**Hand-over after the visit**

The customer is a field-robotics integrator who equips one large arable estate. The estate cannot find night drivers. They want a driverless diesel-electric tractor of 257 kW, without a cab, that takes the implements already in the yard at both ends. The integrator adds its own guidance software, and services the machine with hand tools and a yard crane.

**What it must do**
- Lift 10,000 kg behind and 5,000 kg in front, measured at the hooks, through at least 650 mm.
- Pull 60 kN at 8 km/h on dry stubble, and travel at 35 km/h between fields.
- Drive implements at 1000 rpm: 200 kW behind, 50 kW in front.
- Run 12 hours at two-thirds load without refuelling.
- Turn so that the outer front tyre stays inside a 15 m circle.
- Be stopped by a person at either side, in front or behind, and hold on a 20 % slope with the power off.

**What it must fit**
- Category 3 implements to ISO 730, 965 mm between the hooks' shoulders.
- ISO 500 take-off shafts: 45 mm with 20 splines behind, 35 mm with 21 splines in front.
- The estate's tyre stock: 710/55 R34 in front, 710/70 R42 behind.
- The 3.0 m road width limit, and a shed door 3.6 m high.
- At most 14 t without implements, for the soil.

**Where it works**
Dust, mud, pressure washing and full sun, from -20 to 40 °C.

**Numbers and money**
Ten a year. This is a premium machine: reliability comes before price, but ten a year will not pay for expensive tooling.

**Our side**
We are a normal tractor works with cutting, bending, welding, machining, gear cutting, heat treatment and painting. Outside suppliers cover castings, forgings, pressings, plastics, rubber, printing and electronics.

# The design

## What the loads do to a 12 t tractor

I plan for 12 t, half on each axle (59 kN), and a 3.0 m wheelbase.

- **10 t behind**, 1.36 m behind the axle, takes 98 × 1.36/3 = 44 kN off the front. The front keeps 15 kN and the rear carries 201 kN.
- **5 t in front**, 5.69 m ahead of the rear axle, puts 93 kN on the front axle: 152 kN, or 76 kN a wheel. The rear keeps 15 kN.
- **Pulling 60 kN** plus about 8 kN of rolling resistance needs 68 × 1.025 = 70 kN m at the rear wheels.

Either axle may have to pull nearly alone. That decides the drive.

## One motor or four, one range or two

| Choice | Taken | Rejected, and why |
|---|---|---|
| Wheel drive | One 214 kW motor, shafts to both axles | Four wheel motors: to match the rear axle's 70 kN m and the 41 that the front clutch passes, 111 must be installed to use 70 |
| Ratios | 74:1 and 33:1 | 74:1 alone needs 6,700 rpm at 35 km/h, and the motor stops at 3,600. 33:1 alone gives 1.41 × 32.6 × 0.9/1.025 = 40 kN |
| Frame | Plate rails arched over the tyres, with a keel | Straight rails: the steered tyre hits them |
| Covers | Formed plastic on steel hoops | Pressed steel: double-curved dies for ten sets a year |

The diesel drives the generator and, through a cardan shaft, the rear take-off and pump. It sits on the rails with no shaft to the wheels. The field range is 57/17 × 3.7 × 6 = 74.4. The last factor of 6 is a planetary set for each wheel, so the brakes can sit on the fast sun shafts. A 44:38 pair drives the front axle through its own clutch, with no speed lead.

## A frame the front tyres can steer under

A 15 m circle needs real lock. One through-rod cylinder with 140 mm of stroke each way gives 41° on the inner wheel and 32° on the outer. The outer tyre then runs at about 6.5 m radius.

At 41° the tyre's shoulder comes within 195 mm of the centre line at axle height, and the front rails' outer faces are at 220 mm. So the rails arch over the tyre, which leaves them 190 mm deep at the least, 0.74 m behind the front axle. The front hitch load bends them there with 49 × 3.43 - 93 × 0.74 = 99 kN m. Two 30 mm rails alone would see about 275 MPa. A 40 mm keel plate, waisted to 220 mm, runs about 200 mm below the rails' middle there and takes the lower force: 99/0.20 = 495 kN, or 56 MPa.

The front axle swings 8° each way in two 160 × 60 mm bushes, at 8 MPa when standing with 5 t in front. A 50 kN pull tips the axle with 41 kN m and about doubles that in one bush.

## What each axis needs and gets

| Axis | Needs | Gets |
|---|---|---|
| Traction | 70 kN m at the wheels | 94 kN m, and 214 × 0.9/2.17 = 89 at 8 km/h, where power is the limit; the field clutch carries 4.7 of its 6.0 kN m; to be capped at 84 for the rear axle shafts |
| Front hitch, lowest | 38 kN m | 47 kN m from two 90/40 cylinders at 200 bar |
| Front hitch, level | 42 kN m | 56 kN m |
| Rear hitch, top, at the rockshaft | 54 kN m | 74 kN m from two 125/56 cylinders |
| Steering, standing, each wheel | about 7 kN m, 18 with 5 t in front | 10.9 straight, 6.1 at full lock |
| Take-offs at 1000 rpm | 200 and 50 kW | 230 and 55 kW |

The front cylinders hang above the arms and lift by pulling. Pushing from below would use the full bore, but would put the cylinders in the crop.

Each front arm is 30 mm plate, cranked 135 mm outward to the hook. At the crank, 24.5 kN gives 98 MPa in bending and 85 MPa in torsion, about 180 MPa combined. The rear lower links are 45 mm plate and see about 145 MPa at the lift pin.

The rear axle shaft is weakest at the 102 mm neck inside its wheel hub: 100 kN × 117 mm gives 112 MPa in bending, and the rear wheels pulling alone add 168 MPa in shear.

## Pieces for ten tractors a year

| Pieces | Material | Process, and what it asks |
|---|---|---|
| Rear housing, range case | Grey iron | Sand cast: draft, cores, 4 mm or more left for milling |
| Trumpets, axle beam, knuckles, hubs | Ductile iron | Sand cast: it bends before it breaks |
| Gears | 16MnCr5 | Turned, hobbed, case hardened |
| Ring gears, axle shafts, spindles, hitch pins | 42CrMo4 | Turned from tempered bar, the rear rings cut from plate; ring teeth broached or slotted |
| Frame and hitches | S355 | Cut plate, welded, pin holes reamed in line |
| Rims and discs | S235 | Spun, welded |
| Hoods, body, fenders, liners | ASA, 4 to 6 mm | Thermoformed in halves, routed |
| Fuel tanks | HDPE, 7 mm | Rotationally moulded, large radii |
| Mast, lamp housings | PA12 | Powder printed, no tool |

ASA grows more than steel. Over the 1,600 mm between the body's end hoops, 8e-5 × 1,600 × 40 °C = 5.1 mm. Elastic adhesive beads 4 mm thick are meant to take this up, 2.6 mm at each end.

Engine, electric machines, converters, bevel sets, clutches, brakes, cylinders, tyres and coolers are bought.

## Getting power and oil to both ends

The converters stand on a deck over the transmission. The generator feeds an 800 V bus (257 kW/800 V = 321 A) in orange cables under the covers. Steering hoses drop through a grommet in the keel. Five steel pipes run along the right side: three to front couplers, two to the front lift cylinders.

The fan draws through the nose only. A wall behind the grille is sealed to the cooler pack with foam.

Five stop buttons sit on both deck sides, both rear corners and the front hitch. Any one drops the contactor and the valve supply, and springs close the brakes.

## Building it and opening it again

The rear axle comes first, then range box and motor, frame, front axle, power plant, hitches, pipes, tanks, deck, electrics, covers and wheels. For service the body and two hoods unbolt and lift off whole by crane, the rear hood before the front one. One bolt frees the mast head with its lidar and camera.

## Check against the brief

| Target | Verdict |
|---|---|
| Lift 10 t and 5 t, 650 mm | Cylinders meet it throughout, over about 845 and 750 mm; shock loads, and the rear hitch's outer cheeks at full pressure (about 260 MPa of S355's 345, so to be thickened), to be tested |
| 60 kN at 8 km/h | Drive meets it, with a grip of about 0.58 to be tested. **Missed** with 5 t in front and nothing behind: the front clutch passes 2.0 × 20.6/0.82 = 50 kN, and the rear wheels have little grip; with 2 t on the rear hooks, 50 + 0.58 × 43 = 75 kN is barely more than 60 and 13 of rolling, and the front axle's gear losses still come off the 50, so the front clutch must pass more than 2.0 kN m, and this pull is to be tested too |
| 35 km/h | Met without a full hitch: about 40 km/h on loaded tyres. **Missed** with 10 t behind or 5 t in front, where the tyre loads hold it to field speed: the customer must say whether such loads can go on a trailer; if they have to travel on the hooks at 35 km/h, the tractor needs tyres that carry more than the estate's |
| Take-off power | Each met alone by rating, but the diesel's 257 kW is shared with traction. **Missed** with both at full power: 200 + 50 + 11 for the fan = 261 kW, before losses. If the estate needs both at once, the diesel must be larger |
| 12 hours | About 640 l at 43 l/h gives 15 h; consumption to be tested |
| 15 m circle | Met, about 13 m at the tyre |
| Stops | Fitted on all sides; function to be tested |
| 20 % slope, power off | Brakes hold 70 kN, and 27 t needs 52. **Missed** with 5 t in front, even with 2 t behind, where the rear wheels grip with 0.58 × 43 = 25 kN and 19 t needs 37: springs must close the front clutch and oil open it, so that the brakes hold the front wheels too, with 50 kN |
| Implement and tyre fits | Met in hook span, take-off shafts and tyres; the front hooks come down only to about 0.4 m, so the pins of the estate's front implements must be measured, and the arms must swing lower if any stand below that |
| 3.0 m wide, 3.6 m high | Met: 2.87 and 3.18 m |
| 14 t | Met on the 12 t estimate without ballast, to be weighed; 2 t of ballast leaves nothing to spare, so if the tractor weighs more than 12 t, the 2 t behind must be an implement |
| Climate and washing | To be tested |
| Price | Not costed |

Weak spots:
- Full load on one hitch needs ballast on the other. With 10 t behind and the masses about 1 m up, a 20 % climb takes 216 × 1.0 × 0.2/3 = 14 kN of the front axle's 15. Only the rear wheels have brakes, and they carry 15 kN with the front hitch full. With 10 t behind, the front wheels are too light to steer well. So 10 t behind must go with 1 t in front (9.8 × 5.69/3 = 19 kN more there), and 5 t in front with 2 t behind (28 kN more), as implement or ballast, carried by the hooks and not by the soil. Pressure sensors on both hitches must keep the tractor from driving without it.
- Standing, the steering is short of torque at full lock, and at any angle with 5 t in front. It must steer while rolling.
- With the differential locked, one gripping rear wheel can put about 290 MPa of shear into its shaft's neck. With the lock off and 10 t behind, a short peak of the motor can use the grip of both wheels, 0.58 × 201 × 1.025 = 119 kN m, and do the same to both necks. The traction converter must cap the wheels' torque at 84 kN m, and at 42 with the lock on, or 200 MPa; the 42 leave 33 kN of pull, or 41 - 15 = 26 with 10 t behind and 1 t in front.
- Each rear tyre carries 100 kN with 10 t raised, and each front tyre 76 kN with 5 t in front; their maker must confirm both at field speed, and the hitch sensors must hold the tractor to it.
- The body's end beads shear by 64 % of their thickness in the sun, and by more if the panels get over 40 °C warmer than when they were glued. The adhesive's maker must confirm its life at the hottest, or the beads must be thicker.

Open points, not yet in the model that follows:
- The stronger, spring-closed front clutch, the hitch sensors, the 84 kN m cap and the thicker cheeks hold up its release. So do the answers from customer and makers that may still change the tyres, the diesel, the front arms or the beads.
- The 42 kN m cap does not, if the lock stays off until then.

design.py (build123d, millimetres) builds the pieces and their assembly, and ends with product, the parts list, where each made piece names the folder of its shop programs. Part 1 of 6:

FILE: design.py
"""Driverless diesel-electric tractor, 257 kW. x forward, y left, z up; the rear axle stands over the origin."""

import contextlib
import functools
import math
from bisect import bisect
from itertools import accumulate

from build123d import *


# Outlines are lists of corners (u, v) or (u, v, radius); turned profiles are (radius, z).

# ---- Wheels
WHEELBASE = 3000
FRONT_Z, REAR_Z = 820, 1025  # tyre radii: 710/55 R34 and 710/70 R42
FRONT_Y, REAR_Y = 1025, 1075  # half tracks
FRONT_BEAD, REAR_BEAD = 432, 533  # bead seat radii, 34 and 42 inch
FRONT_LUGS, REAR_LUGS = 20, 22  # on each half of the tread
LUG_ROWS = [(-14, 0, 0, 66, 56), (52, 78, 0, 66, 78), (135, 166, 5, 74, 72), (230, 240, 17, 88, 62), (310, 282, 33, 125, 62), (358, 300, 56, 150, 72)]  # across, lag, top and foot under the crown, thickness
SHOULDER = [(190, 356), (150, 350), (118, 340), (98, 326), (85, 305), (76, 270), (60, 170), (52, 0)]  # the carcass as (depth under the crown, across)
RIM_HALF, RIM_T, RIM_WELL, RIM_HORN = 292, 8, 42, 29  # DW23 rim; spun in two halves
BEAD_GRIP = 2  # the wired beads are drawn onto their seats
SIDEWALL = [(-BEAD_GRIP, 240), (-BEAD_GRIP, RIM_HALF - 7), (7, RIM_HALF), (34, RIM_HALF), (38, 312), (52, 326), (85, 341), (120, 350), (160, 355)]  # as (height over the bead, across)
DISC_T, DISC_HOLE, DISC_OFFSET = 14, 380, 205
PILOT_D, PILOT_H, VALVE_HOLE = DISC_HOLE - 0.4, 12, 15.7  # the spigot that centres a disc; the hole of a TR618A valve
FLANGE_D, WHEEL_PCD, WHEEL_BOLTS = 470, 425, 18

# ---- Standard parts
PITCH = {3: 0.5, 4: 0.7, 5: 0.8, 6: 1, 8: 1.25, 10: 1.5, 12: 1.75, 16: 2, 20: 2.5, 24: 3}
CLEAR = {3: 3.4, 4: 4.5, 5: 5.5, 6: 6.6, 8: 9, 10: 11, 12: 13.5, 16: 17.5, 20: 22, 24: 25}
HEXAGON = {6: (10, 4, 5.2), 8: (13, 5.3, 6.8), 10: (16, 6.4, 8.4), 12: (18, 7.5, 10.8), 16: (24, 10, 14.8), 20: (30, 12.5, 18), 24: (36, 15, 21.5)}  # across flats, head, nut
CIRCLIP = {32: (30.3, 1.5), 35: (33, 1.5), 40: (37.5, 1.75)}  # DIN 471: groove diameter, ring thickness
WHEEL_BEARING = (120, 180, 38, 29)  # 32024: bore, outside, width, cup width
CAGE_BEARING = (90, 160, 32.5, 26)  # 30218
SHAFT_BEARING = (70, 125, 26.25, 21)  # 30214
KINGPIN_BEARING = (50, 110, 42.25, 33)  # 32310
PINION_BEARING, TAIL_BEARING = (110, 180, 56, 43), (110, 170, 38, 29)  # 33122, 32022
ROLLER_BEARING = (70, 125, 24)  # NJ 214
CUP_GRIP, CONE_GRIP, BUSH_GRIP = 0.04, 0.045, 0.08  # cups sit in N7 seats, wheel bearings' cones on ground n6 seats; a bronze bush comes oversize inside and out, and closes to size in its seat
DOWEL, HEAVY_DOWEL, SMALL_DOWEL, SEALING_RING = (20.02, 60), (25.02, 40), (12.02, 30), (16.2, 22, 1.5)  # ISO 8734 m6; DIN 7603 A
SPRING_PIN_WALL, SPRING_PIN_SLOT = 5, 3  # ISO 8752, of the heavy dowel's size
WHEEL_SEAT, CAGE_SEAT, SHAFT_SEAT, KINGPIN_SEAT = (round(size[1] - CUP_GRIP, 2) for size in (WHEEL_BEARING, CAGE_BEARING, SHAFT_BEARING, KINGPIN_BEARING))
WHEEL_SEAL, SHAFT_SEAL, YOKE_SEAL, KINGPIN_SEAL = (150, 180, 15), (70, 90, 10), (60, 80, 10), (60, 110, 10)
STOCK, DRAFT_STOCK = 4, 5.9  # left on castings for machining; more where it takes up a face's draft
TOOLING_D, TOOLING_HEAD = 6.6, 22  # holes for the screws that hold large work on the machine's plate

# ---- Gears and splines as (module, teeth)
BACKLASH, SPLINE_PLAY = 0.3, 0.1
SUN, PLANET, RING, PLANETS, PLANET_TIP = 18, 36, 90, 4, 0.8  # the planets' tips are short, so that four pass each other
FRONT_M, REAR_M = 3, 4
FIELD_PINION, FIELD_WHEEL, ROAD_PINION, ROAD_WHEEL, DROP_GEAR = (5, 17), (5, 57), (5, 30), (5, 44), (5, 38)
REAR_BEVEL, FRONT_BEVEL, PTO_RATIO = 37 / 10, 24 / 7, 2.1
AXLE_SPLINE, GEAR_SPLINE, END_SPLINE, REAR_SUN_SPLINE, FRONT_SUN_SPLINE = (3, 37), (3, 31), (2.5, 25), (2.5, 25), (2, 23)
PINION_SPLINE = (2.5, 28)
FRONT_PLANET_W, REAR_PLANET_W, FRONT_PLANET_PIN, REAR_PLANET_PIN, NEEDLE = 80, 100, 50, 60, 4

# ---- Rear axle, measured from its middle
HOUSING_BACK, HOUSING_FRONT, HOUSING_TOP, HOUSING_Y = -300, 330, 390, 260
HOUSING_FLOOR, DRAIN_SEAT, DRAINS = -425, 30, [(x, y) for x in (-110, 170) for y in (-120, 120)]
HOUSING_SIDE = [(HOUSING_BACK - DRAFT_STOCK, -310, 30), (-190, HOUSING_FLOOR, 60), (HOUSING_FRONT + DRAFT_STOCK, HOUSING_FLOOR, 12), (HOUSING_FRONT + DRAFT_STOCK, HOUSING_TOP + DRAFT_STOCK, 12), (HOUSING_BACK - DRAFT_STOCK, HOUSING_TOP + DRAFT_STOCK, 12)]
HOUSING_ROOM = [(-268, -290, 60), (-175, -392, 60), (292, -392, 45), (292, 356, 45), (-268, 356, 45)]
HOUSING_WALL, HATCH, CARTRIDGE_D = 32, (440, 330), 250
LID, LID_T = (560, 460), 20
SUCTION, RETURN, OIL_FILLER, OIL_LEVEL = (-175, 120), (200, -100), (-175, -120), (-258, -30)
SUMP_WAY, SIDE_WAYS, FRONT_WAYS = 24, [(0, -164)], [(y, -335) for y in (-90, 90)]  # final drives and range box share the housing's oil, and drain into it
STRAINER = (15, 135)  # its slots, over the suction tube's end
DRAWBAR_SEAT, DRAWBAR_BOLTS = (140, 5), [(x, y) for x in (0, 80) for y in (-38, 38)]  # width and depth of the flat under the floor
SUCTION_D, SUCTION_L, RETURN_D, STUB_H, FILLER_D = 70, 730, 30, 40, 70
ELBOW_Y, ELBOW_H, ELBOW_D = 225, 50, 76  # the suction and filler tubes turn outward over the lid, then rearward
LID_WAYS, BRAKE_PORT = [(-20, -140), (-20, 140), (110, 90), (170, 130), (-90, -100)], 205  # brakes, road clutch, front clutch, the pump's drain
LOCK_Y = 56  # the differential lock's oil collar
LID_BOLTS = [(x, y) for x in (-250, -85, 85, 250) for y in (-200, 200)] + [(-250, 0), (250, 0)]
CAGE_Y, CARTRIDGE_FLANGE, CARTRIDGE_PCD, BRAKE_FLANGE = 110, 15, 274, 8
RING_OD, RING_W, TRUMPET_PCD, TRUMPET_BOLTS = 480, 140, 436, 16
RING_DOWEL = (HEAVY_DOWEL[0], RING_W + HEAVY_DOWEL[1])  # ISO 2338 m6; it runs through the ring gear into housing and trumpet
TRUMPET_Y, TRUMPET_L, TRUMPET_FLANGE = HOUSING_Y + RING_W, 620, 35
CARRIER_T, SHAFT_START, INNER_CONE, OUTER_CONE = 50, 431, 516, 988
REAR_FACE = REAR_Y + DISC_OFFSET
REAR_HUB_L, HUB_FLANGE, END_WASHER = 110, 35, (136, 12)
RAIL_BOLT_X, RAIL_BOLT_Z = 285, (-260, -130, 10, 140, 270)
BACK_BOLTS = [(y, z) for y in (-205, 205) for z in (-230, -100, 30, 160, 290)]

# ---- Range box, along x
INPUT_Z = FIELD_PINION[0] * (FIELD_PINION[1] + FIELD_WHEEL[1]) / 2
DROP_Z = FRONT_Z - REAR_Z
COVER_X, COVER_T, CASE_FLANGE, CASE_WALL = 730, 45, 30, 18
CASE_FOOT, CASE_BODY, CASE_MOUTH = (255, -412, 368), (205, -368, 324), (155, -315, 272)  # half width, bottom, top
CASE_BOLTS = [(y, z) for y in (-232, 232) for z in (-330, -195, -60, 75, 205, 330)]
COVER_SCREWS = [(y, z) for y in (-177, 177) for z in (-270, -110, 70, 230)] + [(y, z) for y in (-80, 80) for z in (-338, 294)]
MOTOR_BOLTS = [(y, INPUT_Z + z) for y in (-215, 215) for z in (-215, 215)]
FIELD_X, ROAD_X, GEAR_W, CLUTCH_L, JOURNAL = 365, 650, 70, 100, 80
FIELD_DOGS, ROAD_DOGS, DOG_D, DOG_PLAY = 190, 116, 14, 0.3
CASE_DOWELS, COVER_DOWELS, MOTOR_PILOT = [(y, -262) for y in (-232, 232)], [(y, -190) for y in (-177, 177)], (200, 4)
PINION_BACK, TAIL_CUP, PINION_END, PINION_THREAD = 210, 300, 358, 105
PINION_CARTRIDGE_D, PINION_FLANGE, PINION_PCD = 204, (250, 12), 228
FEED_CAP_T, FEED_D, FEED_L, OIL_WAY, LAND_D, LAND_L, LAND_GAP = 4, 20, 25, 14, 105, 30, 22  # oil enters a shaft's rear end, and its clutch at a land behind the spline
FEED_RING_D, FEED_RING_W, FEED_STUB_Y, FEED_PORT = 156, 30, 235, 14
CLUTCH_X, FIELD_CLUTCH_D, CLUTCH_D = ROAD_X - 10, 240, 200  # the road and front clutches end at their gears
CARDAN_D, CARDAN_SWING, CARDAN_CROSS = 89, 112, 145

# ---- Front axle, measured from its middle; hub sizes run outward from the kingpin
KINGPIN_Y, SWING, INNER_LOCK, OUTER_LOCK = 785, 8, 45, 32
BEAM_FACE, BEAM_MOUTH, BEAM_PCD, BEAM_PAD, THROAT, THROAT_D = -130, 320, 364, -215, KINGPIN_Y - 130, 60
BEAM_TOOLING = [(y, z) for y in (-THROAT - 20, THROAT + 20) for z in (-135, 135)]
TRUNNION_D, TRUNNION_X, BEARER_T = 160, 235, 60
BEARER_TOOLING = [(-70, 140), (70, 140), (-78, -62), (78, -62)]
YOKE_Z, KNUCKLE_Z, ARM_T = 170, 240, 30
GREASE_POCKET, YOKE_GAP = (40, 62), 88  # under each kingpin, diameter and depth; half the room between the lugs
KINGPIN_DEPTH, BEAM_PORT_Y, BREATHER_SEAT = KINGPIN_SEAL[2] + 2 + KINGPIN_BEARING[2], 480, (24, 78)  # the seat's diameter and height
KINGPIN_FLANGE, KINGPIN_PCD, DOWEL_PCD = (128, 14), 98, 106
KNUCKLE_FACE, SPINDLE_FLANGE, SPINDLE_PCD, SPIGOT_D = 115, 25, 225, 140
KNUCKLE_INSIDE, KNUCKLE_BACK, SPINDLE_RECESS = 84, KNUCKLE_FACE + SPINDLE_FLANGE, 274  # the web that carries the lugs stands flush round the spindle's flange
HUB_START, HUB_CONE_IN, HUB_CONE_OUT, HUB_FACE = 155, 175, 266, 415
NUT_S, NUT_THREAD, NUT_H, RING_TEETH_S = 306, 100, 18, 326
FRONT_FACE = FRONT_Y + DISC_OFFSET - KINGPIN_Y
COVER_BOSS, COVER_PCD, HUB_PLUG = 465, 345, (-80, 80)
JOINT_R = 46  # the middle of the steering shaft's joint
STEER_X, STEER_IN, STEER_ROD_Y, STEER_STROKE, TRACK_ROD_T = -250, 45, 425, 140, 35
STEER_Z = -KNUCKLE_Z + TRACK_ROD_T / 2 + 0.5
CLEVIS_BLOCK, CLEVIS_GAP, CLEVIS_T = (-190, -125, -20, 50), 40, 20
STEER_PAD, STEER_FOOT_T, BEAM_DRAIN = (40, 125), 30, (-42, 0)  # the pad's front edge and half width
STEER_BOLTS = [(x, y) for x in (-85, 0) for y in (-45, 45)] + [(-42, y) for y in (-95, 95)]
STEER_DOWELS = [(x, y) for x in (-104, 4) for y in (-98, 98)]  # they carry the cylinder's 87 kN and its moment, 57 kN each at most
BEARER_FOOT, BEARER_RIB, FOOT_BOLTS = (170, 210, 30), (160, 20), [(140, y) for y in (-66, -22, 22, 66)]  # it reaches away from the axle

# ---- Frame
PLATE, NOSE_FOOT = 30, 830
BULKHEAD_X, RAIL_Y, NOSE_X, BOLSTER_Z, BOLSTER_T, DECK_Z = 1560, 190, 3840, 1040, 40, 1640
REAR_BED, FRONT_BED = 1560, 1450  # the rails' top under the diesel's feet
REAR_RAIL = [(250, 720, 20), (820, 720, 80), (1000, 880, 150), (BULKHEAD_X, 880), (BULKHEAD_X, DECK_Z), (1440, DECK_Z), (1400, 1400, 60), (620, 1400, 60), (580, DECK_Z), (460, DECK_Z), (420, 1400, 60), (250, 1400, 20)]
# The front rail arches over the inner tyre, which comes under it at full lock and full swing.
FRONT_RAIL = [(BULKHEAD_X + PLATE, 920), (1950, 1020, 300), (2400, 1240, 200), (2530, 1350, 80), (2655, 1350, 60), (2685, BOLSTER_Z, 20), (3520, BOLSTER_Z, 200), (3790, NOSE_FOOT, 40), (NOSE_X, NOSE_FOOT), (NOSE_X, 1320),
              (3600, 1320, 150), (3490, FRONT_BED, 40), (2860, FRONT_BED, 100), (2760, REAR_BED, 100), (2330, REAR_BED, 20), (2270, 1355, 40), (BULKHEAD_X + PLATE, 1355)]
HITCH_Y = 390  # inner face of the front hitch's side plates
NOSE_PLATE = [(-HITCH_Y - PLATE, NOSE_FOOT), (HITCH_Y + PLATE, NOSE_FOOT), (HITCH_Y + PLATE, 1100), (250, 1110, 30), (235, 1320, 10), (-235, 1320, 10), (-250, 1110, 30), (-HITCH_Y - PLATE, 1100)]
NOSE_BOLTS = [(way * y, z) for z, row in ((880, (120, 320)), (1060, (80, 150, 255)), (1150, (150,)), (1270, (150,))) for y in row for way in (-1, 1)]
KEEL, KEEL_WAY = [(1950, RAIL_Y, 60), (2250, 110, 200), (2620, 110, 60), (2700, RAIL_Y)], (1780, 0)  # waisted for the steered tyres
BEARER_BOLTS, ENGINE_FEET, DECK_BOLTS_X, DECK_BOLTS_Y = (-150, -95, 95, 150), {2400: REAR_BED, 3260: FRONT_BED}, (490, 550, 1470, 1530), (-400, -200, 200, 400)

# ---- Power plant
CRANK_Z, BELL_X, BELL_PCD, BELL_BORE, GENERATOR_L, MOTOR_L = 1550, 2140, 466.7, 447.7, 520, 720  # SAE 2 flywheel housing
TURBO, EXHAUST, MANIFOLD, BLANKET_T = (2530, -320, 1885), (2330, -320, 1720), (-190, 1990), 15  # the turbo sits above the steered mudguard's reach
PUMP_PILOT, PUMP_BOLTS, PUMP_SPLINE, PUMP_L, PUMP_PORT = (127, 12), [(-90.5, 0), (90.5, 0)], (2, 14), 220, 130  # SAE C flange
CHARGE_OUT, CHARGE_IN, CHARGE_D = (3240, -210, 2085), (3240, 205, 2020), 76
COOLER_X, SHELF_Z, SHELF_T, FAN_Z = 4100, 1100, 12, 1760
FOAM, FOAM_SQUEEZE = (25, 15), 5  # width and free thickness of the cooler pack's seal
SHELF_END, FLOOR_END, SHELF_WAY = 4385, 4200, (3980, 285)
COOLER_BOLTS = [(COOLER_X + x, y) for x in (-25, 190) for y in (-300, 300)]
TANK, TANK_AT, TANK_WALL, TRAY_T, FILLER = (750, 560, 830), (1475, 600, 650), 7, 8, (0, 170)
PICKUP = (0, -190)
TRAY_BOLTS = [(x, z) for x in (-360, -150, 30) for z in (950, 1230)]
BRACKET_X, BRACKET_Z, GUSSET_X, GUSSET_T = 360, (1050, 1230), 392, 8  # the tray's front end is bolted to a bracket on the front rail
TIE_X, TRAY_TOP, TRAY_BEND_R, TANK_PAD = TANK[0] / 2 + 6.5, 1270, 18, (600, 150, 22)

# ---- Front hitch: category 3, hooks 965 between the shoulders
HOOK_Y, HOOK_T, BALL_D = 505, 45, 64
PIVOT, ARM_ANGLE, ARM_L, ARM_DROP = (4830, 770), 27.5, 856, 52
SIDE_PLATE = [(NOSE_X + 2 * PLATE, NOSE_FOOT), (4290, 780, 300), (4655, 810, 15), (4658, 700, 20), (4905, 700, 70), (4905, 900, 100), (4950, 1080, 400), (5000, 1305, 60), (4920, 1478, 40), (4786, 1478, 20), (4690, 1200, 60), (4600, SHELF_Z, 40), (NOSE_X + 2 * PLATE, SHELF_Z)]
SIDE_BOLTS = [(4792, z) for z in (1292, 1241, 1100, 938)]
# Short bolts, as (thread, length), shut the tapped holes for ballast and fittings.
SPARE_BOLTS = {(20, 25): [(4697, 1100), (4845, 1134)], (12, 25): [(4808, 1400), (4900, 1435), (4922, 1380)], (8, 20): [(4890, 1200), (4920, 1200)]}
ARM_PLATE, ARM_Y, ARM_CRANK, ARM_END, ARM_BEND_R, INNER_BAR_Y = 30, 355, (420, 590), 740, 90, 265
ARM_HOLES, ARM_BOLT, ARM_EYE = [(55, 170, 0), (32, 340, -42)], (360, 48), (285, 25)
ARM_TIP_BOLT, ARM_TAPER, CHAIN_EYE_T = 685, (105, 24), 10
LIFT_TOP, LIFT_Y, LIFT_LUG_T = (4870, 1400), 325, 25
LIFT_SIZE, LIFT_NECK, LIFT_STROKE = (90, 40), 48, 260  # bore and rod; from the pin to the barrel
BEAM_T, BEAM_R, BEAM_SLOPE, BEAM_CORNER, BEAM_LEGS = 16, 48, 65, (4908, 1462), (110, 165)
PIVOT_D, PIVOT_FLANGE, PIVOT_PCD, TUBE_D, TORQUE_WALL, SPACER_WALL = 55, (118, 12), 90, 102, 16, 9
TOP_PIVOT, TOP_LINK_L, TOP_LEAN, TOP_GAP, TOP_LUG_T, TOP_CLIP, STAY_T = (5012, 1412), 660, 11.5, 54, 20, 300, 16
FRONT_PTO, PTO_PLATE_X = (4935, 1044), SIDE_BOLTS[0][0] - PLATE / 2
PTO_BOLTS = [(y, z) for y in (-160, 160) for z in (-130, 130)]
FRONT_GUARD, REAR_GUARD = (291, 175, 235, 125), (366, 240, 260, 150)  # width, height, length, roof over the stub: ISO 500 master shields, types 2 and 3
GUARD_T, GUARD_BEND_R, GUARD_BOLTS, CHAIN_HOLES = 3, 4, (-80, 80), [(-35, 27), (-35, 150)]  # the holes take the chain of a shaft's guard
PIPE_D, PIPE_PITCH, PIPE_Y, PIPE_END, CLAMP_X, CLAMP_Z, RISER_X, RISER_Z = 22, 70, -455, 4860, 4745, 985, 3130, 1345
PIPES, RUN_PITCH, RUN_Z, WIDE_CLAMP_X = 5, 45, 980, 4250  # along the frame the pipes lie closer than at their couplers
WIDE_CLAMP_BOLT, UNION_X, UNION_L, UNION_NUT, UNION_GRIP = 1.5 * RUN_PITCH, {2: 4450, 3: 4055}, 92, 24, 30
CLAMP_BASE, CLAMP_CAP, HOSE_WAYS, PIPE_BEND = 35, 18, (1000, 1262), (2.5, 55)  # a bend is (wall, radius)

# ---- Rear hitch
BACK_T = 40
BACK_X = HOUSING_BACK - BACK_T
LINK_PIVOT, LINK_L, LINK_EYE, LINK_ANGLE = (-405, 640), 950, 520, 15
ROCKSHAFT, LIFT_ARM_L, LIFT_ARM_EYE, LIFT_ARM_ANGLE, LIFT_ARM_RANGE = (-410, 1705), 380, 220, 20, (-55, 20)
RAM_FOOT, RAM_CLOSED, STRAP_T, CHEEK_GAP = (-475, 960), 625, 20, 47
BALL_END_L, STABILISER_EYE, STABILISER_Y, STABILISER_W = 95, 380, 205, 40
RAM_SIZE, RAM_NECK, RAM_STROKE = (125, 56), 78, 270
TOP_SWING, REAR_TOP_SWING = [-0.3, 129.5], [-1.65, 84.15]
RAM_TRAVEL, LIFT_TRAVEL = [-203, 60], [0, 244]
REAR_PTO_Z, PTO_CASE_L, PTO_PINION_R, PTO_IDLERS, REAR_TOP_PIVOT = 820, 150, 50, 4, (-585, 1150)  # five meshes turn the stub clockwise, seen from behind
PTO_NECK, PTO_STUB_L = 100, 110  # the stub ends 655 ahead of the hooks (ISO 730) and 500 ahead of the drawbar's hole
PTO_CASE_BOLTS = [(y, z) for y in (-150, 150) for z in (760, 1130, 1500)]
TOP_BASE_BOLTS = [(y, REAR_TOP_PIVOT[1] + z) for y in (-80, 80) for z in (-60, 60)]
DRAWBAR_Z, DRAWBAR_T, DRAWBAR_END, DRAWBAR_NOSE = 520, 60, BACK_X - PTO_CASE_L - PTO_NECK - PTO_STUB_L - 500, 120
# Units on the rear plate as (y, z, width, height, depth); each has a hole behind it for its hoses or cable
REAR_UNITS = {"Oil filter": (-345, 1545, 110, 100, 120), "Rear valves": (335, 1150, 130, 300, 130), "Implement sockets": (-335, 1080, 110, 200, 70)}
REAR_WAY, PUMP_WAY = 60, (-250, 1575)
TAIL_X, TAIL_START, TAIL_END, TAIL_LAMP_Y, TAIL_STOP_Y = -1060, -130, 1250, (930, 1040), 1185

SKIN, NOSE_T, BODY_T, MUDGUARD_T, GLUE = 4, 5, 6, 6, 0.1
BEAD_T, BEAD_W, BEAD_DEPTH = 4, 30, 14  # elastic adhesive between a panel and a steel edge: it takes up their different growth in the sun
HOOD_HALF, HOOD_BACK, HOOD_SEAM, SEAM_GAP = 521, 2003, 3405, 10
MIDDLE_GAP = 0.5  # hood and body are formed in halves
# Each rib runs from the centre line's (x, z) to the (x, z) at which the side is widest.
HOOD_RIBS = [((1750, 2470), (1750, 1650)), ((2200, 2478), (2200, 1660)), ((2650, 2472), (2620, 1670)), ((3050, 2448), (2960, 1680)), ((3450, 2408), (3240, 1660)), ((3850, 2350), (3440, 1600)), ((4200, 2286), (3600, 1520)), ((4470, 2232), (3700, 1460)),
             ((4645, 2175), (3770, 1410)), ((4738, 2040), (3820, 1360)), ((4795, 1820), (3860, 1290)), ((4832, 1580), (3890, 1200)), ((4815, 1300), (3900, 1080)), ((4770, 950), (3900, 900))]
BODY_HALF, BODY_EDGE = 640, 1790
BODY_RIBS = [((-940, 1560), (-330, 1560)), ((-915, 1850), (-300, 1620)), ((-830, 2150), (-240, 1665)), ((-610, 2400), (-130, 1680)), ((-250, 2550), (30, 1680)), ((250, 2615), (300, 1675)), ((800, 2635), (700, 1675)), ((1300, 2610), (1050, 1675)),
             ((1700, 2545), (1280, 1675)), ((1905, 2475), (1380, 1675)), ((1978, 2300), (1440, 1665)), ((1988, 1950), (1470, 1630)), ((1990, 1560), (1480, 1560))]
REAR_HOOD_EDGE = [(1950, 1815), (2215, 1815, 15), (2260, 1922, 20), (2310, 1922, 20), (2350, 1815, 15), (2600, 1820, 500), (2960, 1935, 600), (3200, 1958, 1200), (3460, 1930)]
FRONT_HOOD_EDGE = [(3350, 1945), (3620, 1895, 700), (3950, 1700, 850), (4170, 1400, 800), (4225, 1158, 15), (4700, 1205)]
GILL = [(3545, 2262, 6), (3712, 2246, 30), (3778, 1918, 14), (3622, 1968, 6), (3626, 1982, 6), (3757, 1940, 4), (3696, 2230, 16), (3545, 2248, 6)]
SLITS, SLIT, SLIT_AT, SLIT_PITCH = 5, (52, 22), (2490, 2335), 84
PORES = [(2480 + 60 * i, 1970 + 55 * k) for i in range(7) for k in range(6)]
VENT = [(4305, 2112, 8), (4400, 2088, 30), (4480, 1960, 400), (4545, 1740, 800), (4562, 1440, 250), (4490, 1305, 30), (4415, 1305, 25), (4378, 1570, 900), (4352, 1830, 900), (4330, 2070, 60)]
GRILLE_TILT, GRILLE_AT, GRILLE_FLAT = 35, (4700, 0, 2030), 49
GRILLE = [(0, -222), (392, -85, 25), (402, 60, 300), (350, 232, 50), (0, 222)]  # one half, seen square to the nose
GRILLE_EDGE, LOUVRE, LOUVRE_PITCH = [(0, -246), (408, -100, 30), (420, 60, 300), (366, 256, 60), (0, 246)], 18, 24
LAMP_WINDOW = [(412, 1872, 12), (150, 1790, 30), (108, 1645, 50), (150, 1560, 30), (405, 1535, 20)]
LAMPS, LAMP_D = [(4752, 348, 1730), (4786, 222, 1730), (4796, 276, 1622)], 80
LAMP_L, LAMP_WALL, LAMP_LEAD = 95, 6, 17
NOSE_NOTCH = [(0, 1492), (432, 1492, 25), (462, 1300, 500), (474, 1120)]
ARCH, LINER = (3350, 1000), [(520, 280), (690, 425, 120), (878, 516.1, 25), (1000, 516.1)]
LINER_EDGE = [(3320, 1700, 15), (3530, 1705, 200), (3815, 1815, 15), (4075, 1597, 700), (4225, 1330, 700), (4250, 1120, 15), (3900, 1120, 15), (3790, 1390, 500), (3540, 1550, 400), (3320, 1560, 15)]
FENDER_R, FENDER_LIP_R, FENDER_Y, FENDER_EDGE = 1138, 1093, 664, 1735
FENDER_ROWS = [(22, 1378), (42, 1368), (62, 1345), (82, 1312), (102, 1278), (122, 1248), (142, 1224), (158, 1210)]  # angle from ahead, outer edge
FENDER_RIBS, RIB_T = (62, 102), 12
GUARD_R, MUDGUARD_ARC, MUDGUARD_SCREWS, SPINE = 915, (81, 172), (98, 120, 142, 162), (40, 20)
MUDGUARD_POST_T, MUDGUARD_GAP = 25, 8  # the post's thickness, and the room over its arm
DECK_T, DECK_HALF, HOOP_T, HOOP_W, HOOP_POST, HOOP_POST_WALL, HOOP_POST_Z = 10, 660, 6, 55, 70, 5, (1390, 1680)
DECK_TOP, HOOP_FOOT = DECK_Z + DECK_T, (50, 60, 12)
BODY_HOOPS, HOOD_HOOPS, HOOP_ENDS, NOSE_WAY = (-120, 680, 1480), (2160, 3345, 3465, 4318), (1840, 1975, 1975, 1320), (0, 2200)
STACK, SILENCER_D, SILENCER_H, SILENCER_T, SILENCER_FOOT, TAIL_D, TAIL_TURN, INLET_D = (2015, -800), 250, 715, 2, 5, 127, -45, 102
POST, POST_W, POST_WALL, LAMP_ARM_Z, LAMP_ARM_END, ROAD_LAMP_Y = (1700, 700), 50, 3, 2250, 1340, 1225
TAIL_BEND, INLET_BEND, WOOL_T, LAGGING_T = (3, 200), (3, 160), 25, 12
RIVET_D, RIVET_ANGLE, RIVET_Z = 6.5, 15, (150, 500)
ROAD_LAMP, WORK_LAMP = (230, 124, 17), (150, 70, 30)  # width, height, stalk
MAST_ROWS = [(2540, 985, 1335, 80), (2720, 1085, 1355, 68), (2870, 1185, 1378, 56), (3000, 1275, 1400, 48), (3105, 1325, 1425, 48)]  # z, back, front, half width
MAST_JOINT, MAST_WALL, ANTENNA_X, ANTENNA_WALL = 2870, 5, 1560, 5
MAST_SPIGOT, MAST_BOLT, MAST_GRIP, CAMERA_PAD = 36, (1255, 2888), 112, 22

# ---- Electrics on the deck as (x, y, length, width, height)
UNITS = {"Traction converter": (1080, 330, 520, 300, 150), "Generator converter": (1080, -330, 520, 300, 150), "Auxiliary converter": (1080, 0, 400, 215, 110),
         "DC converter": (170, 0, 300, 200, 90), "Guidance computer": (170, 220, 280, 170, 100), "Contactor box": (536, 0, 120, 300, 130), "Valve block": (-220, 0, 110, 480, 150)}
SOCKETS, PORTS, SOLENOIDS = {"Contactor box": 16, "Guidance computer": 10, "Valve block": 10}, 11, 14
SMALL_WAY, MIDDLE_WAY, LARGE_WAY = 20, 70, 130  # holes for grommets
DECK_WAYS, HOSE_PITCH = [(-70, -150), (-70, 150), (1450, 160), (1450, -160)], 24
PRESSURE, OUTLET, STOP_WAY_Y = (-195, -150), (-195, 150), 560  # the valve block's main ports are underneath
BATTERY, BATTERY_AT = (513, 223, 223), (210, -430)
BOX, BOX_AT, BOX_WALL, BOX_FLOOR, BOX_EAR = (200, 140, 50), (170, 490), 14, 12, 16
REBATE, GASKET = (5, 2), (3.5, 3)  # width and height; the foam is squeezed by a third
BOARD, BOARD_T, STANDOFF = (160, 100), 1.6, 8
BOARD_HOLES = [(x, y) for x in (-74, 0, 74) for y in (-44, 44)]
LID_SCREWS = [(x, y) for x in (-80, 80) for y in (-65, 65)]
GROMMETS, GROMMET_Z = (-55, 0, 55), 32
STOP_AT, STOP_D = (1250, 1572), 22
SERVICE_AT, SERVICE_BOX, STOP_BOX = (1100, 1572), (150, 100, 48), (PIPE_PITCH - 24, 56, 60)


# ======== Sketches and features

CUT, KEEP = Mode.SUBTRACT, Mode.INTERSECT
ON_FLOOR = (Align.CENTER, Align.CENTER, Align.MIN)


def level(z):
    """A horizontal plane: (u, v) is (x, y)."""
    return Plane.XY.offset(z)


def underside(z):
    """A horizontal plane that faces down: (u, v) is (x, -y)."""
    return facing((0, 0, z), (0, 0, -1), (1, 0, 0))


def flank(y):
    """An upright plane that faces right: (u, v) is (x, z)."""
    return Plane.XZ.offset(-y)


def across(x):
    """An upright plane that faces forward: (u, v) is (y, z)."""
    return Plane.YZ.offset(x)


def facing(origin, normal, x_dir=None):
    return Plane(origin, x_dir, normal) if x_dir else Plane(origin, z_dir=normal)


def off(point, x=0, y=0, z=0):
    return Vector(point) + Vector(x, y, z)


def polar(radius, angle, centre=(0, 0)):
    return centre[0] + radius * math.cos(math.radians(angle)), centre[1] + radius * math.sin(math.radians(angle))


def circle_of(count, diameter, start=0):
    return [polar(diameter / 2, start + 360 * k / count) for k in range(count)]


def oblong(u0, u1, v0, v1, radius=0):
    return [(u0, v0, radius), (u1, v0, radius), (u1, v1, radius), (u0, v1, radius)]


def centred(length, width, radius=0):
    return oblong(-length / 2, length / 2, -width / 2, width / 2, radius)


def both_halves(half):
    """An outline that is symmetric about u = 0, from its half."""
    return half + [(-c[0], *c[1:]) for c in half[::-1] if c[0]]


def path_edges(corners, closed):
    """Lines through corners, with tangent arcs where a corner has a radius."""
    points, runs = [Vector(*c[:2]) for c in corners], []
    for k, (corner, p) in enumerate(zip(corners, points)):
        if len(corner) > 2 and corner[2]:
            a, b = (points[k - 1] - p).normalized(), (points[(k + 1) % len(points)] - p).normalized()
            half, r = math.radians(a.get_angle(b)) / 2, corner[2]
            runs.append((p + a * r / math.tan(half), p + (a + b).normalized() * (r / math.sin(half) - r), p + b * r / math.tan(half)))
        else:
            runs.append((p,))
    edges = []
    for k, run in enumerate(runs):
        if len(run) == 3:
            edges.append(Edge.make_three_point_arc(*run))
        following = (k + 1) % len(runs)
        straight = runs[following][0] - run[-1]
        if (closed or following) and straight.length > 1e-6:
            assert straight.dot(points[following] - points[k]) > 0, f"radii overlap after {corners[k]}"
            edges.append(Edge.make_line(run[-1], runs[following][0]))
    return edges


def eased(corners):
    """The outline with its radii in chords of 15 degrees at most; for large turned faces."""
    counts = [(e, math.ceil(e.length / e.radius / 0.27) if e.geom_type == GeomType.CIRCLE else 1) for e in path_edges(corners, True)]
    return [tuple(e.position_at(k / n))[:2] for e, n in counts for k in range(n)]


def outline(corners, plane=Plane.XY):
    """The face inside an outline, on a plane."""
    turning = sum(a[0] * b[1] - a[1] * b[0] for a, b in zip(corners, corners[1:] + corners[:1]))
    return plane * Face(Wire(path_edges(corners if turning > 0 else corners[::-1], True)))


def shifted(corners, gap):
    """The open path that runs at a gap to the right of another."""
    points, out = [Vector(*c[:2]) for c in corners], []
    ways = [(b - a).normalized() for a, b in zip(points, points[1:])]
    for corner, p, a, b in zip(corners, points, ways[:1] + ways, ways + ways[-1:]):
        q = p + Vector(a.Y + b.Y, -a.X - b.X) * gap / (1 + a.dot(b))
        out.append((q.X, q.Y, corner[2] + gap * math.copysign(1, a.cross(b).Z)) if len(corner) > 2 else (q.X, q.Y))
    return out


def strip(corners, thickness):
    """The section of a sheet that lies to the right of a path."""
    return corners + shifted(corners, thickness)[::-1]


def prism(corners, plane, amount, mode=Mode.ADD, **options):
    extrude(outline(corners, plane), amount, mode=mode, **options)


def turned(profile, plane=Plane.XY, mode=Mode.ADD):
    """Revolves a profile about the plane's normal."""
    revolve(plane * outline(profile, Plane.XZ), Axis(plane.origin, plane.z_dir), mode=mode)


def block(x0, x1, y0, y1, z0, z1, radius=0, mode=Mode.ADD):
    prism(oblong(x0, x1, y0, y1, radius), level(z0), z1 - z0, mode)


def rod(d, start, end, mode=Mode.ADD):
    way = Vector(end) - Vector(start)
    add(Solid.make_cylinder(d / 2, way.length, facing(start, way)), mode=mode)


def holes(d, plane, spots, depth, mode=CUT):
    """Round holes that go down from a plane."""
    add([Solid.make_cylinder(d / 2, depth, facing(plane.from_local_coords((*spot, -depth)), plane.z_dir, plane.x_dir)) for spot in spots], mode=mode)


def tapped(d, plane, spots, depth):
    """Blind threads, with the core hole running on below them."""
    core, floor = round(d - PITCH[d] + 0.01, 1) / 2, -depth - 2 * PITCH[d]
    tap = Solid.revolve(outline([(0, floor), (core, floor), (core, -depth), (d / 2, -depth), (d / 2, 0), (0, 0)], Plane.XZ), 360, Axis.Z)
    add([facing(plane.from_local_coords(spot), plane.z_dir, plane.x_dir) * tap for spot in spots], mode=CUT)


def blind(d, plane, spots, depth, mode=CUT):
    """Drilled holes that end in the drill's point."""
    drill = Solid.revolve(outline([(0, -depth - 0.3 * d), (d / 2, -depth), (d / 2, 0), (0, 0)], Plane.XZ), 360, Axis.Z)
    add([facing(plane.from_local_coords(spot), plane.z_dir) * drill for spot in spots], mode=mode)


def dowel_holes(size, plane, spots):
    """Each takes half a dowel."""
    blind(round(size[0]), plane, spots, size[1] / 2 + 1)


def steps(start, *lengths, bore=0, edge=1):
    """The profile of a shaft from (diameter, end) pairs, chamfered at both ends."""
    profile = [(bore / 2, start)]
    for d, end in lengths:
        profile += [(d / 2, profile[-1][1]), (d / 2, end)]
    (r0, z0), (r1, z1) = profile[1], profile[-1]
    return [profile[0], (r0 - edge, z0), (r0, z0 + edge), *profile[2:-1], (r1, z1 - edge), (r1 - edge, z1), (bore / 2, z1)]


def plate(corners, thickness, *bores):
    """A flat piece on z = 0, with through holes as (diameter, spots)."""
    with BuildPart() as flat:
        prism(corners, Plane.XY, thickness)
        for d, spots in bores:
            holes(d, level(thickness), spots, thickness)
    return flat.part


def tube(d, wall, length):
    with BuildPart() as cut:
        turned(oblong(d / 2 - wall, d / 2, 0, length))
    return cut.part


def box_tube(width, height, wall, length):
    with BuildPart() as cut:
        prism(centred(width, height, 2 * wall), Plane.XY, length)
        prism(centred(width - 2 * wall, height - 2 * wall, wall), Plane.XY, length, CUT)
    return cut.part


# ---- Bent sheet and pipe


def k_factor(t, r):
    return 0.38 if r <= t else 0.43 if r <= 3 * t else 0.5


def creases(legs, angles, t, r, start=0):
    """The bends (middle, angle) of a blank along x and its far end, from the legs' lengths on the sheet's middle."""
    x, bends = start, []
    for leg, angle in zip(legs, angles):
        back, allowance = (r + t / 2) * math.tan(math.radians(abs(angle)) / 2), math.radians(abs(angle)) * (r + k_factor(t, r) * t)
        bends.append((x + leg - back + allowance / 2, angle))
        x += leg - 2 * back + allowance
    return bends, x + legs[-1]


def folded(blank, bends, t, r):
    """A blank bent about lines along y; its first leg stays on z = 0."""
    with BuildPart() as sheet:
        flat, place, start = outline(blank), Location(), -5000
        for middle, angle in [*bends, (5000, 0)]:
            half = math.radians(abs(angle)) * (r + k_factor(t, r) * t) / 2
            leg = (flat & outline(oblong(start, middle - half, -5000, 5000))).face()
            add(place * Solid.extrude(leg, (0, 0, t)))
            if angle:
                edge = leg.edges().sort_by(Axis.X)[-1].bounding_box()
                axis = Axis((middle - half, 0, t + r if angle > 0 else -r), (0, -math.copysign(1, angle), 0))
                add(place * Solid.revolve(outline(oblong(edge.min.Y, edge.max.Y, 0, t), across(middle - half)), abs(angle), axis))
                place = place * Pos(axis.position) * Rot(0, -angle, 0) * Pos(-axis.position) * Pos(-2 * half, 0, 0)
            start = middle + half
    return sheet.part


def pipe(points, d, wall, radius):
    """A tube bent through points."""
    route = FilletPolyline(*points, radius=radius).wire()
    with BuildPart() as bent:
        with BuildSketch(facing(points[0], Vector(points[1]) - Vector(points[0]))):
            Circle(d / 2)
            Circle(d / 2 - wall, mode=CUT)
        sweep(path=route)
    return bent.part


# ---- Teeth: 20 degree involutes with a gap on +x


def pitch_r(gear):
    return gear[0] * gear[1] / 2


def tip_d(gear):
    return gear[0] * (gear[1] + 2)


def half_gap(gear, r, play):
    """Half the angle between two teeth at a radius, in degrees."""
    involute = lambda a: math.tan(a) - a
    pressure = math.radians(20)
    here = math.acos(min(pitch_r(gear) * math.cos(pressure) / r, 1))
    return math.degrees((math.pi * gear[0] + 2 * play) / (4 * pitch_r(gear)) + involute(here) - involute(pressure))


def gap_side(gear, play):
    """One side of a gap as (radius, angle), from root to tip: the hob's rounded corner, then the involute."""
    m, pitch, nose = gear[0], pitch_r(gear), 0.2 * gear[0]
    depth = 1.25 * m - nose
    aside = math.pi * m / 4 + play / 2 - depth * math.tan(math.radians(20)) - nose / math.cos(math.radians(20))
    side = []
    for lean in (0, 30, 48, 59, 66):
        x, y = pitch - depth - nose * math.cos(math.radians(lean)), depth * math.tan(math.radians(lean)) + nose * math.sin(math.radians(lean))
        side.append((math.hypot(x, y), math.degrees(math.atan2(y, x) - (depth * math.tan(math.radians(lean)) - aside) / pitch)))
    first = max(side[-1][0] + 0.25 * m, pitch * math.cos(math.radians(20)) + 0.1 * m)
    return side + [(r, half_gap(gear, r, play)) for r in (first + (pitch + m - first) * k / 4 for k in range(5))]


def hobbed(gear, start, end, play=BACKLASH):
    """Cuts the gaps of a gear or spline into a round blank."""
    side, outside = gap_side(gear, play), pitch_r(gear) + 2 * gear[0]
    upper = [Vector(*polar(r, a)) for r, a in side]
    upper.append(Vector(outside, upper[-1].Y + gear[0] / 5))
    lower = [Vector(p.X, -p.Y) for p in upper]
    edges = [Edge.make_line(lower[k], upper[k]) for k in (0, -1)]
    for p in (upper, lower):
        edges += [Edge.make_three_point_arc(*p[0:5:2]), Edge.make_line(*p[4:6]), Edge.make_three_point_arc(*p[5:10:2]), Edge.make_line(*p[9:11])]
    cutter = Solid.extrude(level(start) * Face(Wire(edges)), (0, 0, end - start))
    add([cutter.rotate(Axis.Z, 360 * k / gear[1]) for k in range(gear[1])], mode=CUT, clean=False)


def socket(gear, play=SPLINE_PLAY, inner=0.7, outer=1.1):
    """The broached outline that takes an outer spline."""
    side = [(r, half_gap(gear, r, -play)) for r in (pitch_r(gear) + f * gear[0] for f in (-inner, (outer - inner) / 2 - 0.1, outer))]
    return [polar(r, 360 * k / gear[1] + sign * a) for k in range(gear[1]) for sign, run in ((-1, side[::-1]), (1, side)) for r, a in run]


def gear_socket():
    """Gears and clutch hubs are centred on their spline's major diameter."""
    return socket(GEAR_SPLINE, outer=1.01)


def splined(gear, start, end):
    """Adds an outer spline, with a gap on +x."""
    prism(socket(gear, -SPLINE_PLAY, 1.2, 0.95), level(start), end - start)


def ring_teeth(module):
    """The broached outline of a ring gear, with a space on +x."""
    return [polar(math.hypot(*p), math.degrees(math.atan2(p[1], p[0])) + 180 / RING) for p in socket((module, RING), BACKLASH, 1, 1.25)]


def socket_bore(gear):
    """The hole that a spline is broached into."""
    return 2 * pitch_r(gear) - 2 * gear[0]


def meshing(gear, other, toward):
    """How far a gear is turned to mesh with an unturned one that sees it in that direction."""
    return toward + 180 - (180 - toward * other[1]) / gear[1]


# ======== Standard parts


def hexagon(across_flats, height):
    prism(circle_of(6, across_flats / math.cos(math.pi / 6)), Plane.XY, height)


def make_bolt(d, length):
    flats, head, _ = HEXAGON[d]
    with BuildPart() as bolt:
        hexagon(flats, head)
        turned([(0, 0), (flats, 0), (flats, head - 0.29 * flats), (flats / 2, head), (0, head)], mode=KEEP)
        turned([(0, 0), (d / 2, 0), (d / 2, 0.6 - length), (d / 2 - 0.6, -length), (0, -length)])
    return bolt.part


def make_socket_screw(d, length, button=False):
    head, high = (1.75 * d, 0.55 * d) if button else ({3: 5.5, 4: 7, 5: 8.5, 6: 10, 8: 13}.get(d, 1.5 * d), d)
    with BuildPart() as screw:
        top = [(head / 2, 0.15 * high), (0.42 * head, 0.6 * high), (0.22 * head, high)] if button else [(head / 2, 0.9 * high), (head / 2 - 0.1 * d, high)]
        turned([(0, -length), (d / 2, -length), (d / 2, 0), (head / 2, 0), *top, (0, high)])
        prism(circle_of(6, 0.72 * d), level(high / 2), high, CUT)
    return screw.part


def make_nut(d):
    flats, _, high = HEXAGON[d]
    with BuildPart() as nut:
        hexagon(flats, high)
        holes(d, level(high), [(0, 0)], high)
    return nut.part


def make_stud(d, length):
    with BuildPart() as stud:
        rod(d, (0, 0, 0), (0, 0, -length))
    return stud.part


def make_dowel(size):
    return turned_piece(steps(0, size, edge=size[0] // 10))


def make_spring_pin():
    """As it sits in its hole, with its slot nearly shut."""
    d, length = HEAVY_DOWEL
    with BuildPart() as pin:
        turned(steps(0, HEAVY_DOWEL, bore=round(d) - 2 * SPRING_PIN_WALL, edge=2))
        block(0, d, -SPRING_PIN_SLOT / 2, SPRING_PIN_SLOT / 2, 0, length, mode=CUT)
    return pin.part


def make_taper_plug():
    """Its outer end is z = 0."""
    with BuildPart() as plug:
        turned(steps(-10, (16, 0), edge=0.6))
        prism(circle_of(6, 9.2), Plane.XY, -6, CUT)
    return plug.part


def make_screw_in(d, flats, height, bore):
    """A grease nipple or breather: thread, hexagon and cap."""
    with BuildPart() as fitting:
        hexagon(flats, height / 3)
        turned([(0, -d), (d / 2, -d), (d / 2, 0), (0.3 * flats, 0), (0.3 * flats, 0.6 * height), (0.42 * flats, 0.6 * height), (0.42 * flats, height, flats / 8), (0, height)])
        rod(bore, (0, 0, -d), (0, 0, 0.8 * height), CUT)
    return fitting.part


def make_locknut(d, od):
    with BuildPart() as nut:
        turned(oblong(d / 2, od / 2, 0, NUT_H))
        extrude([outline(oblong(od / 2 - 5, od, -6, 6), Plane.XY.rotated((0, 0, 90 * k))) for k in range(4)], NUT_H, mode=CUT)
    return nut.part


def make_sealing_ring():
    bore, outside, thickness = SEALING_RING
    return make_bush(bore, outside, thickness)


def make_grommet(d):
    """Its collar lies on z = 0; it is a little larger than its hole."""
    r, bore = 0.51 * d + 0.2, d / 2 - 5
    return turned_piece([(bore, -20), (d / 2 - 1, -20), (r, -16), (r, 0), (r + 4, 0), (r + 4, 3), (bore, 3)])


def make_circlip(d):
    groove, t = CIRCLIP[d]
    with BuildPart() as ring:
        turned(oblong(groove / 2, groove / 2 + 4.6, 0, t))
        block(-2.8, 2.8, -d, 0, 0, t, mode=CUT)
    return ring.part


def raceway(size, z):
    bore, od, _, cup = size
    return od / 2 - (od - bore) / 2 * (0.36 - 0.22 * z / cup)


def make_cup(size):
    """A taper roller bearing's outer ring, with its back on z = 0."""
    _, od, _, cup = size
    with BuildPart() as ring:
        turned([(raceway(size, 0), 0), (od / 2 - 1, 0), (od / 2, 1), (od / 2, cup), (raceway(size, cup), cup)])
    return ring.part


def make_cone(size):
    """Its inner ring with the rollers."""
    bore, od, width, cup = size
    rib = bore / 2 + 0.22 * (od - bore)
    with BuildPart() as ring:
        turned([(bore / 2, 2), (raceway(size, 2) - 0.03, 2), (raceway(size, cup) - 0.03, cup), (rib, width - 2), (rib, width), (bore / 2 + 1, width), (bore / 2, width - 1)])
    return ring.part


def make_roller_ring():
    """The outer ring of the cylindrical roller bearing, with its rollers."""
    _, od, width = ROLLER_BEARING
    return turned_piece([(41.8, 3), (od / 2 - 7, 3), (od / 2 - 7, 0), (od / 2, 0), (od / 2, width), (od / 2 - 7, width), (od / 2 - 7, width - 3), (41.8, width - 3)])


def make_roller_race():
    bore, _, width = ROLLER_BEARING
    return turned_piece([(bore / 2, 0), (41.75, 0), (41.75, width - 2.9), (45, width - 2.9), (45, width), (bore / 2, width)])


def make_seal(size):
    d, od, width = size
    with BuildPart() as seal:
        turned([(d / 2 + 1.5, 0), (od / 2, 0), (od / 2, width), (od / 2 - 2.5, width), (od / 2 - 2.5, 3), (d / 2 + 4, 3), (d / 2 + 4, 0.8 * width), (d / 2, 0.7 * width)])
    return seal.part


def make_bush(d, od, length, flange=0, thickness=0):
    with BuildPart() as bush:
        turned(oblong(d / 2, od / 2, 0, length))
        if flange:
            turned(oblong(d / 2, flange / 2, -thickness, 0))
    return bush.part


def make_bronze_bush(d, od, *more):
    return make_bush(d + BUSH_GRIP, od + BUSH_GRIP, *more)


def make_needles(d, length):
    return make_bush(d + 0.1, d + 2 * NEEDLE + 0.03, length)


def pin_profile(d, grip):
    """A headed pin for a circlip: the head bears on z = 0."""
    groove, t = CIRCLIP[round(d)]
    play = 0.25 if d == round(d) else 0  # the top link's pin has its standard size
    return steps(-8, (d + 14, 0), (d - play, grip + 0.2), (groove, grip + t + 0.3), (d - play, grip + 8), edge=1.5)


def turned_piece(profile):
    with BuildPart() as piece:
        turned(profile)
    return piece.part


# ======== Wheels: the axle is z, the tyre's middle is z = 0


def tyre(radius, bead, lugs):
    sunk = lambda rows: [(radius - depth, z) for depth, z in rows]
    flipped = lambda half: [(r, -z) for r, z in half[::-1] if z]
    side, room = [(bead + h, z) for h, z in SIDEWALL] + sunk(SHOULDER), sunk([(76, 0), (84, 170), (135, 305)]) + [(bead + 125, 330)]
    sections = []
    for width, lag, top, foot, thick in LUG_ROWS:
        corners = [(top, thick / 2), (foot, thick / 2 + 18), (foot, -thick / 2 - 18), (top, -thick / 2)]
        sections.append(Wire.make_polygon([(*polar(radius - depth, math.degrees((lag + along) / radius)), width) for depth, along in corners]))
    lug = Solid.make_loft(sections, ruled=True)
    with BuildPart() as rubber:
        turned(side + flipped(side) + flipped(room) + room)
        add([bar.rotate(Axis.Z, 360 * (k + shift) / lugs) for bar, shift in ((lug, 0.1), (lug.mirror(Plane.XY), 0.6)) for k in range(lugs)], clean=False)
    return rubber.part


def make_front_tyre():
    return tyre(FRONT_Z, FRONT_BEAD, FRONT_LUGS)


def make_rear_tyre():
    return tyre(REAR_Z, REAR_BEAD, REAR_LUGS)


def rim_line(bead):
    """The inside of half a rim, from its middle flange to the horn; the two halves meet at z = -RIM_T."""
    seat, well = bead - RIM_T, bead - RIM_T - RIM_WELL
    return [(well - 30, 0), (well, 0, 8), (well, 150, 16), (seat, 215, 12), (seat, RIM_HALF, 16), (seat + RIM_HORN + RIM_T, RIM_HALF)]


def disc_line(bead):
    """The inside of a wheel disc, from the face that lies on the hub to the lip in the rim's well."""
    lip = bead - RIM_T - RIM_WELL - DISC_T
    return [(DISC_HOLE / 2, 0), (FLANGE_D / 2 + 22, 0, 30), (lip, 95, 40), (lip, DISC_OFFSET - 35)]


def valve_seat(bead):
    """On the slope of the rim's well, facing the hub."""
    (r0, z0, _), (r1, z1, _) = rim_line(bead)[2:4]
    return facing(((r0 + r1) / 2, 0, (z0 + z1) / 2), (z0 - z1, 0, r1 - r0), (0, 1, 0))


def rim_half(bead):
    """Both halves have a valve, for air and for ballast water."""
    with BuildPart() as rim:
        turned(eased(strip(rim_line(bead), RIM_T)))
        holes(VALVE_HOLE, valve_seat(bead).offset(1), [(0, 0)], RIM_T + 2)
    return rim.part


def make_tyre_valve():
    r = VALVE_HOLE / 2 + 0.25
    return turned_piece([(1.5, -RIM_T - 5), (11, -RIM_T - 5), (11, -RIM_T), (r, -RIM_T), (r, 3), (6, 8), (6, 24), (4, 26), (4, 34), (5, 34), (5, 46), (0, 46), (0, 38), (1.5, 38)])


def make_front_rim_half():
    return rim_half(FRONT_BEAD)


def make_rear_rim_half():
    return rim_half(REAR_BEAD)


def wheel_disc(bead):
    with BuildPart() as disc:
        turned(strip(disc_line(bead), DISC_T))
        holes(CLEAR[20], Plane.XY, circle_of(WHEEL_BOLTS, WHEEL_PCD), DISC_T)
    return disc.part


def make_front_disc():
    return wheel_disc(FRONT_BEAD)


def make_rear_disc():
    return wheel_disc(REAR_BEAD)


# ======== Planetary final drives


def shaft(profile, *teeth):
    """A turned piece with gears and splines as (size, start, end, play)."""
    with BuildPart() as piece:
        turned(profile)
        for cut in teeth:
            hobbed(*cut)
    return piece.part


def orbit(module):
    """The diameter of the planets' circle."""
    return module * (SUN + PLANET)


def planet(module, width, pin):
    return steps(0, (module * (PLANET + 2 * PLANET_TIP), width), bore=pin + 2 * NEEDLE), ((module, PLANET), 0, width, BACKLASH)


def make_front_planet():
    return shaft(*planet(FRONT_M, FRONT_PLANET_W, FRONT_PLANET_PIN))


def make_rear_planet():
    return shaft(*planet(REAR_M, REAR_PLANET_W, REAR_PLANET_PIN))


def planet_pin(d, length):
    """Pressed into the carrier; its head keeps the planet on, and a screw draws it home."""
    return steps(-5, (d + 20, 0), (d + 0.04, length))


def front_planet_pin():
    return planet_pin(FRONT_PLANET_PIN, FRONT_PLANET_W + 1 + COVER_BOSS - HUB_FACE)


def rear_planet_pin():
    return planet_pin(REAR_PLANET_PIN, REAR_PLANET_W + 1 + CARRIER_T)


def tapped_pin(profile):
    with BuildPart() as pin:
        turned(profile)
        tapped(16, level(profile[-1][1]), [(0, 0)], 30)
    return pin.part


def make_front_planet_pin():
    return tapped_pin(front_planet_pin())


def make_rear_planet_pin():
    return tapped_pin(rear_planet_pin())


def make_pin_cap():
    return turned_piece(steps(0, (68, 5), bore=CLEAR[16], edge=0.5))

# ======== Rear axle. Round pieces have z outward, measured from the tractor's middle.


def shaft_heights():
    """Input, output and front drive shaft, over the rear axle."""
    return INPUT_Z, 0, DROP_Z


def ring_dowels():
    """They centre housing, ring gear and trumpet on each other, and take the ring's torque. Housing and trumpet are clocked true to the ring and reamed through it."""
    return [polar(TRUMPET_PCD / 2, 360 * k / TRUMPET_BOLTS) for k in (0.5, 7.5, 8.5, 15.5)]


@functools.cache
def rear_housing_mould():
    """The casting's outside, its core, and the core's prints; parted at y = 0."""
    with BuildPart() as outside:
        prism(HOUSING_SIDE, flank(0), HOUSING_Y + STOCK, both=True, taper=1.02)
    with BuildPart() as prints:
        prism(oblong(-HATCH[0] / 2 - 3, HATCH[0] / 2 + 3, 300, HOUSING_TOP + 90, 10), flank(0), HATCH[1] / 2, both=True, taper=1.1)
        for way in (-1, 1):
            turned([(0, 0), (CARTRIDGE_D / 2 + 1, 0), (CARTRIDGE_D / 2 - 7, HOUSING_Y + 70), (0, HOUSING_Y + 70)], facing((0, 0, 0), (0, way, 0)))
    with BuildPart() as core:
        prism(HOUSING_ROOM, flank(0), HOUSING_Y - HOUSING_WALL, both=True)
        fillet(core.edges().group_by(Axis.Y)[0] + core.edges().group_by(Axis.Y)[-1], 12)
        add(prints.part)
    return outside.part, core.part, prints.part


def make_rear_housing():
    outside, core, _ = rear_housing_mould()
    with BuildPart() as housing:
        add(outside)
        add(core, mode=CUT)
        block(HOUSING_BACK, HOUSING_FRONT, -HOUSING_Y, HOUSING_Y, -500, HOUSING_TOP, mode=KEEP)
        for way in (-1, 1):
            side = facing((0, way * HOUSING_Y, 0), (0, way, 0), (-way, 0, 0))
            holes(CARTRIDGE_D, side, [(0, 0)], HOUSING_WALL + 2)
            tapped(12, side, circle_of(8, CARTRIDGE_PCD, 22.5), 22)
            holes(20, side, circle_of(TRUMPET_BOLTS, TRUMPET_PCD), HOUSING_WALL)
            dowel_holes(HEAVY_DOWEL, side, ring_dowels())
            holes(16, side, [(-way * OIL_LEVEL[0], OIL_LEVEL[1])], HOUSING_WALL + 10)
            holes(SUMP_WAY, side, SIDE_WAYS, HOUSING_WALL + 1)
            tapped(20, side, [(-way * RAIL_BOLT_X, z) for z in RAIL_BOLT_Z], 24)
        front = across(HOUSING_FRONT)
        holes(SHAFT_SEAT, front, [(0, INPUT_Z), (0, DROP_Z)], SHAFT_BEARING[2] + FEED_CAP_T)
        holes(SHAFT_BEARING[1] - 15, front, [(0, INPUT_Z), (0, DROP_Z)], 40)
        holes(PINION_CARTRIDGE_D, front, [(0, 0)], 40)
        holes(SUMP_WAY, front, FRONT_WAYS, 40)
        tapped(10, front, circle_of(12, PINION_PCD, 15), 22)
        dowel_holes(HEAVY_DOWEL, front, CASE_DOWELS)
        tapped(20, front, CASE_BOLTS, 28)
        holes(20, facing((HOUSING_BACK, 0, 0), (-1, 0, 0), (0, -1, 0)), BACK_BOLTS, HOUSING_WALL + 2)
        tapped(12, level(HOUSING_TOP), LID_BOLTS, 22)
        holes(16, facing((0, 0, HOUSING_FLOOR + 4), (0, 0, -1), (1, 0, 0)), DRAINS, HOUSING_WALL)
        holes(DRAIN_SEAT, facing((0, 0, HOUSING_FLOOR), (0, 0, -1), (1, 0, 0)), DRAINS, 4)
        block(-400, 400, -DRAWBAR_SEAT[0] / 2, DRAWBAR_SEAT[0] / 2, -500, HOUSING_FLOOR + DRAWBAR_SEAT[1], mode=CUT)
        holes(20, underside(HOUSING_FLOOR), DRAWBAR_BOLTS, HOUSING_WALL + 4)
        holes(TOOLING_HEAD, front, BACK_BOLTS, 45)  # tooling holes, shut by the range case's flange
    return housing.part


def make_housing_lid():
    return plate(centred(*LID, 30), LID_T, (CLEAR[12], LID_BOLTS), (SUCTION_D, [SUCTION]), (RETURN_D, [RETURN]), (FILLER_D, [OIL_FILLER]), (SMALL_WAY, LID_WAYS), (FEED_D, [(0, LOCK_Y)]))


def make_hose_stub(d, length):
    """A beaded tube that is pressed in up to its collar, at z = 0."""
    return turned_piece([(d / 2 - 2, -length), (d / 2 - 0.5, -length), (d / 2 - 0.5, -LID_T), (d / 2 + 0.04, 1 - LID_T), (d / 2 + 0.04, 0), (d / 2 + 4, 0), (d / 2 + 4, 3), (d / 2 - 2, 3), (d / 2 - 2, STUB_H), (d / 2 - 4, STUB_H), (d / 2 - 4, -LID_T)])


def make_elbow_tube(way, length, spout):
    """Pressed into the lid up to its collar, at z = 0; it reaches out to one side, and its spout runs back to x = -spout."""
    r, bend, end = SUCTION_D / 2, (0, 0, ELBOW_H), (0, way * (ELBOW_Y - SUCTION[1]), ELBOW_H)
    with BuildPart() as elbow:
        turned([(0, -length), (r - 0.5, -length), (r - 0.5, -LID_T), (r + 0.04, 1 - LID_T), (r + 0.04, 0), (r + 6, 0), (r + 6, ELBOW_H + r + 5, 8), (0, ELBOW_H + r + 5)])
        rod(ELBOW_D - 2, bend, end)
        rod(ELBOW_D, off(end, r + 4), off(end, -spout))
        for start, stop, bore in (((0, 0, -length), off(bend, z=r - 3), 64), (bend, end, 62), (off(end, r - 3), off(end, -spout), 64)):
            rod(bore, start, stop, CUT)
    return elbow.part
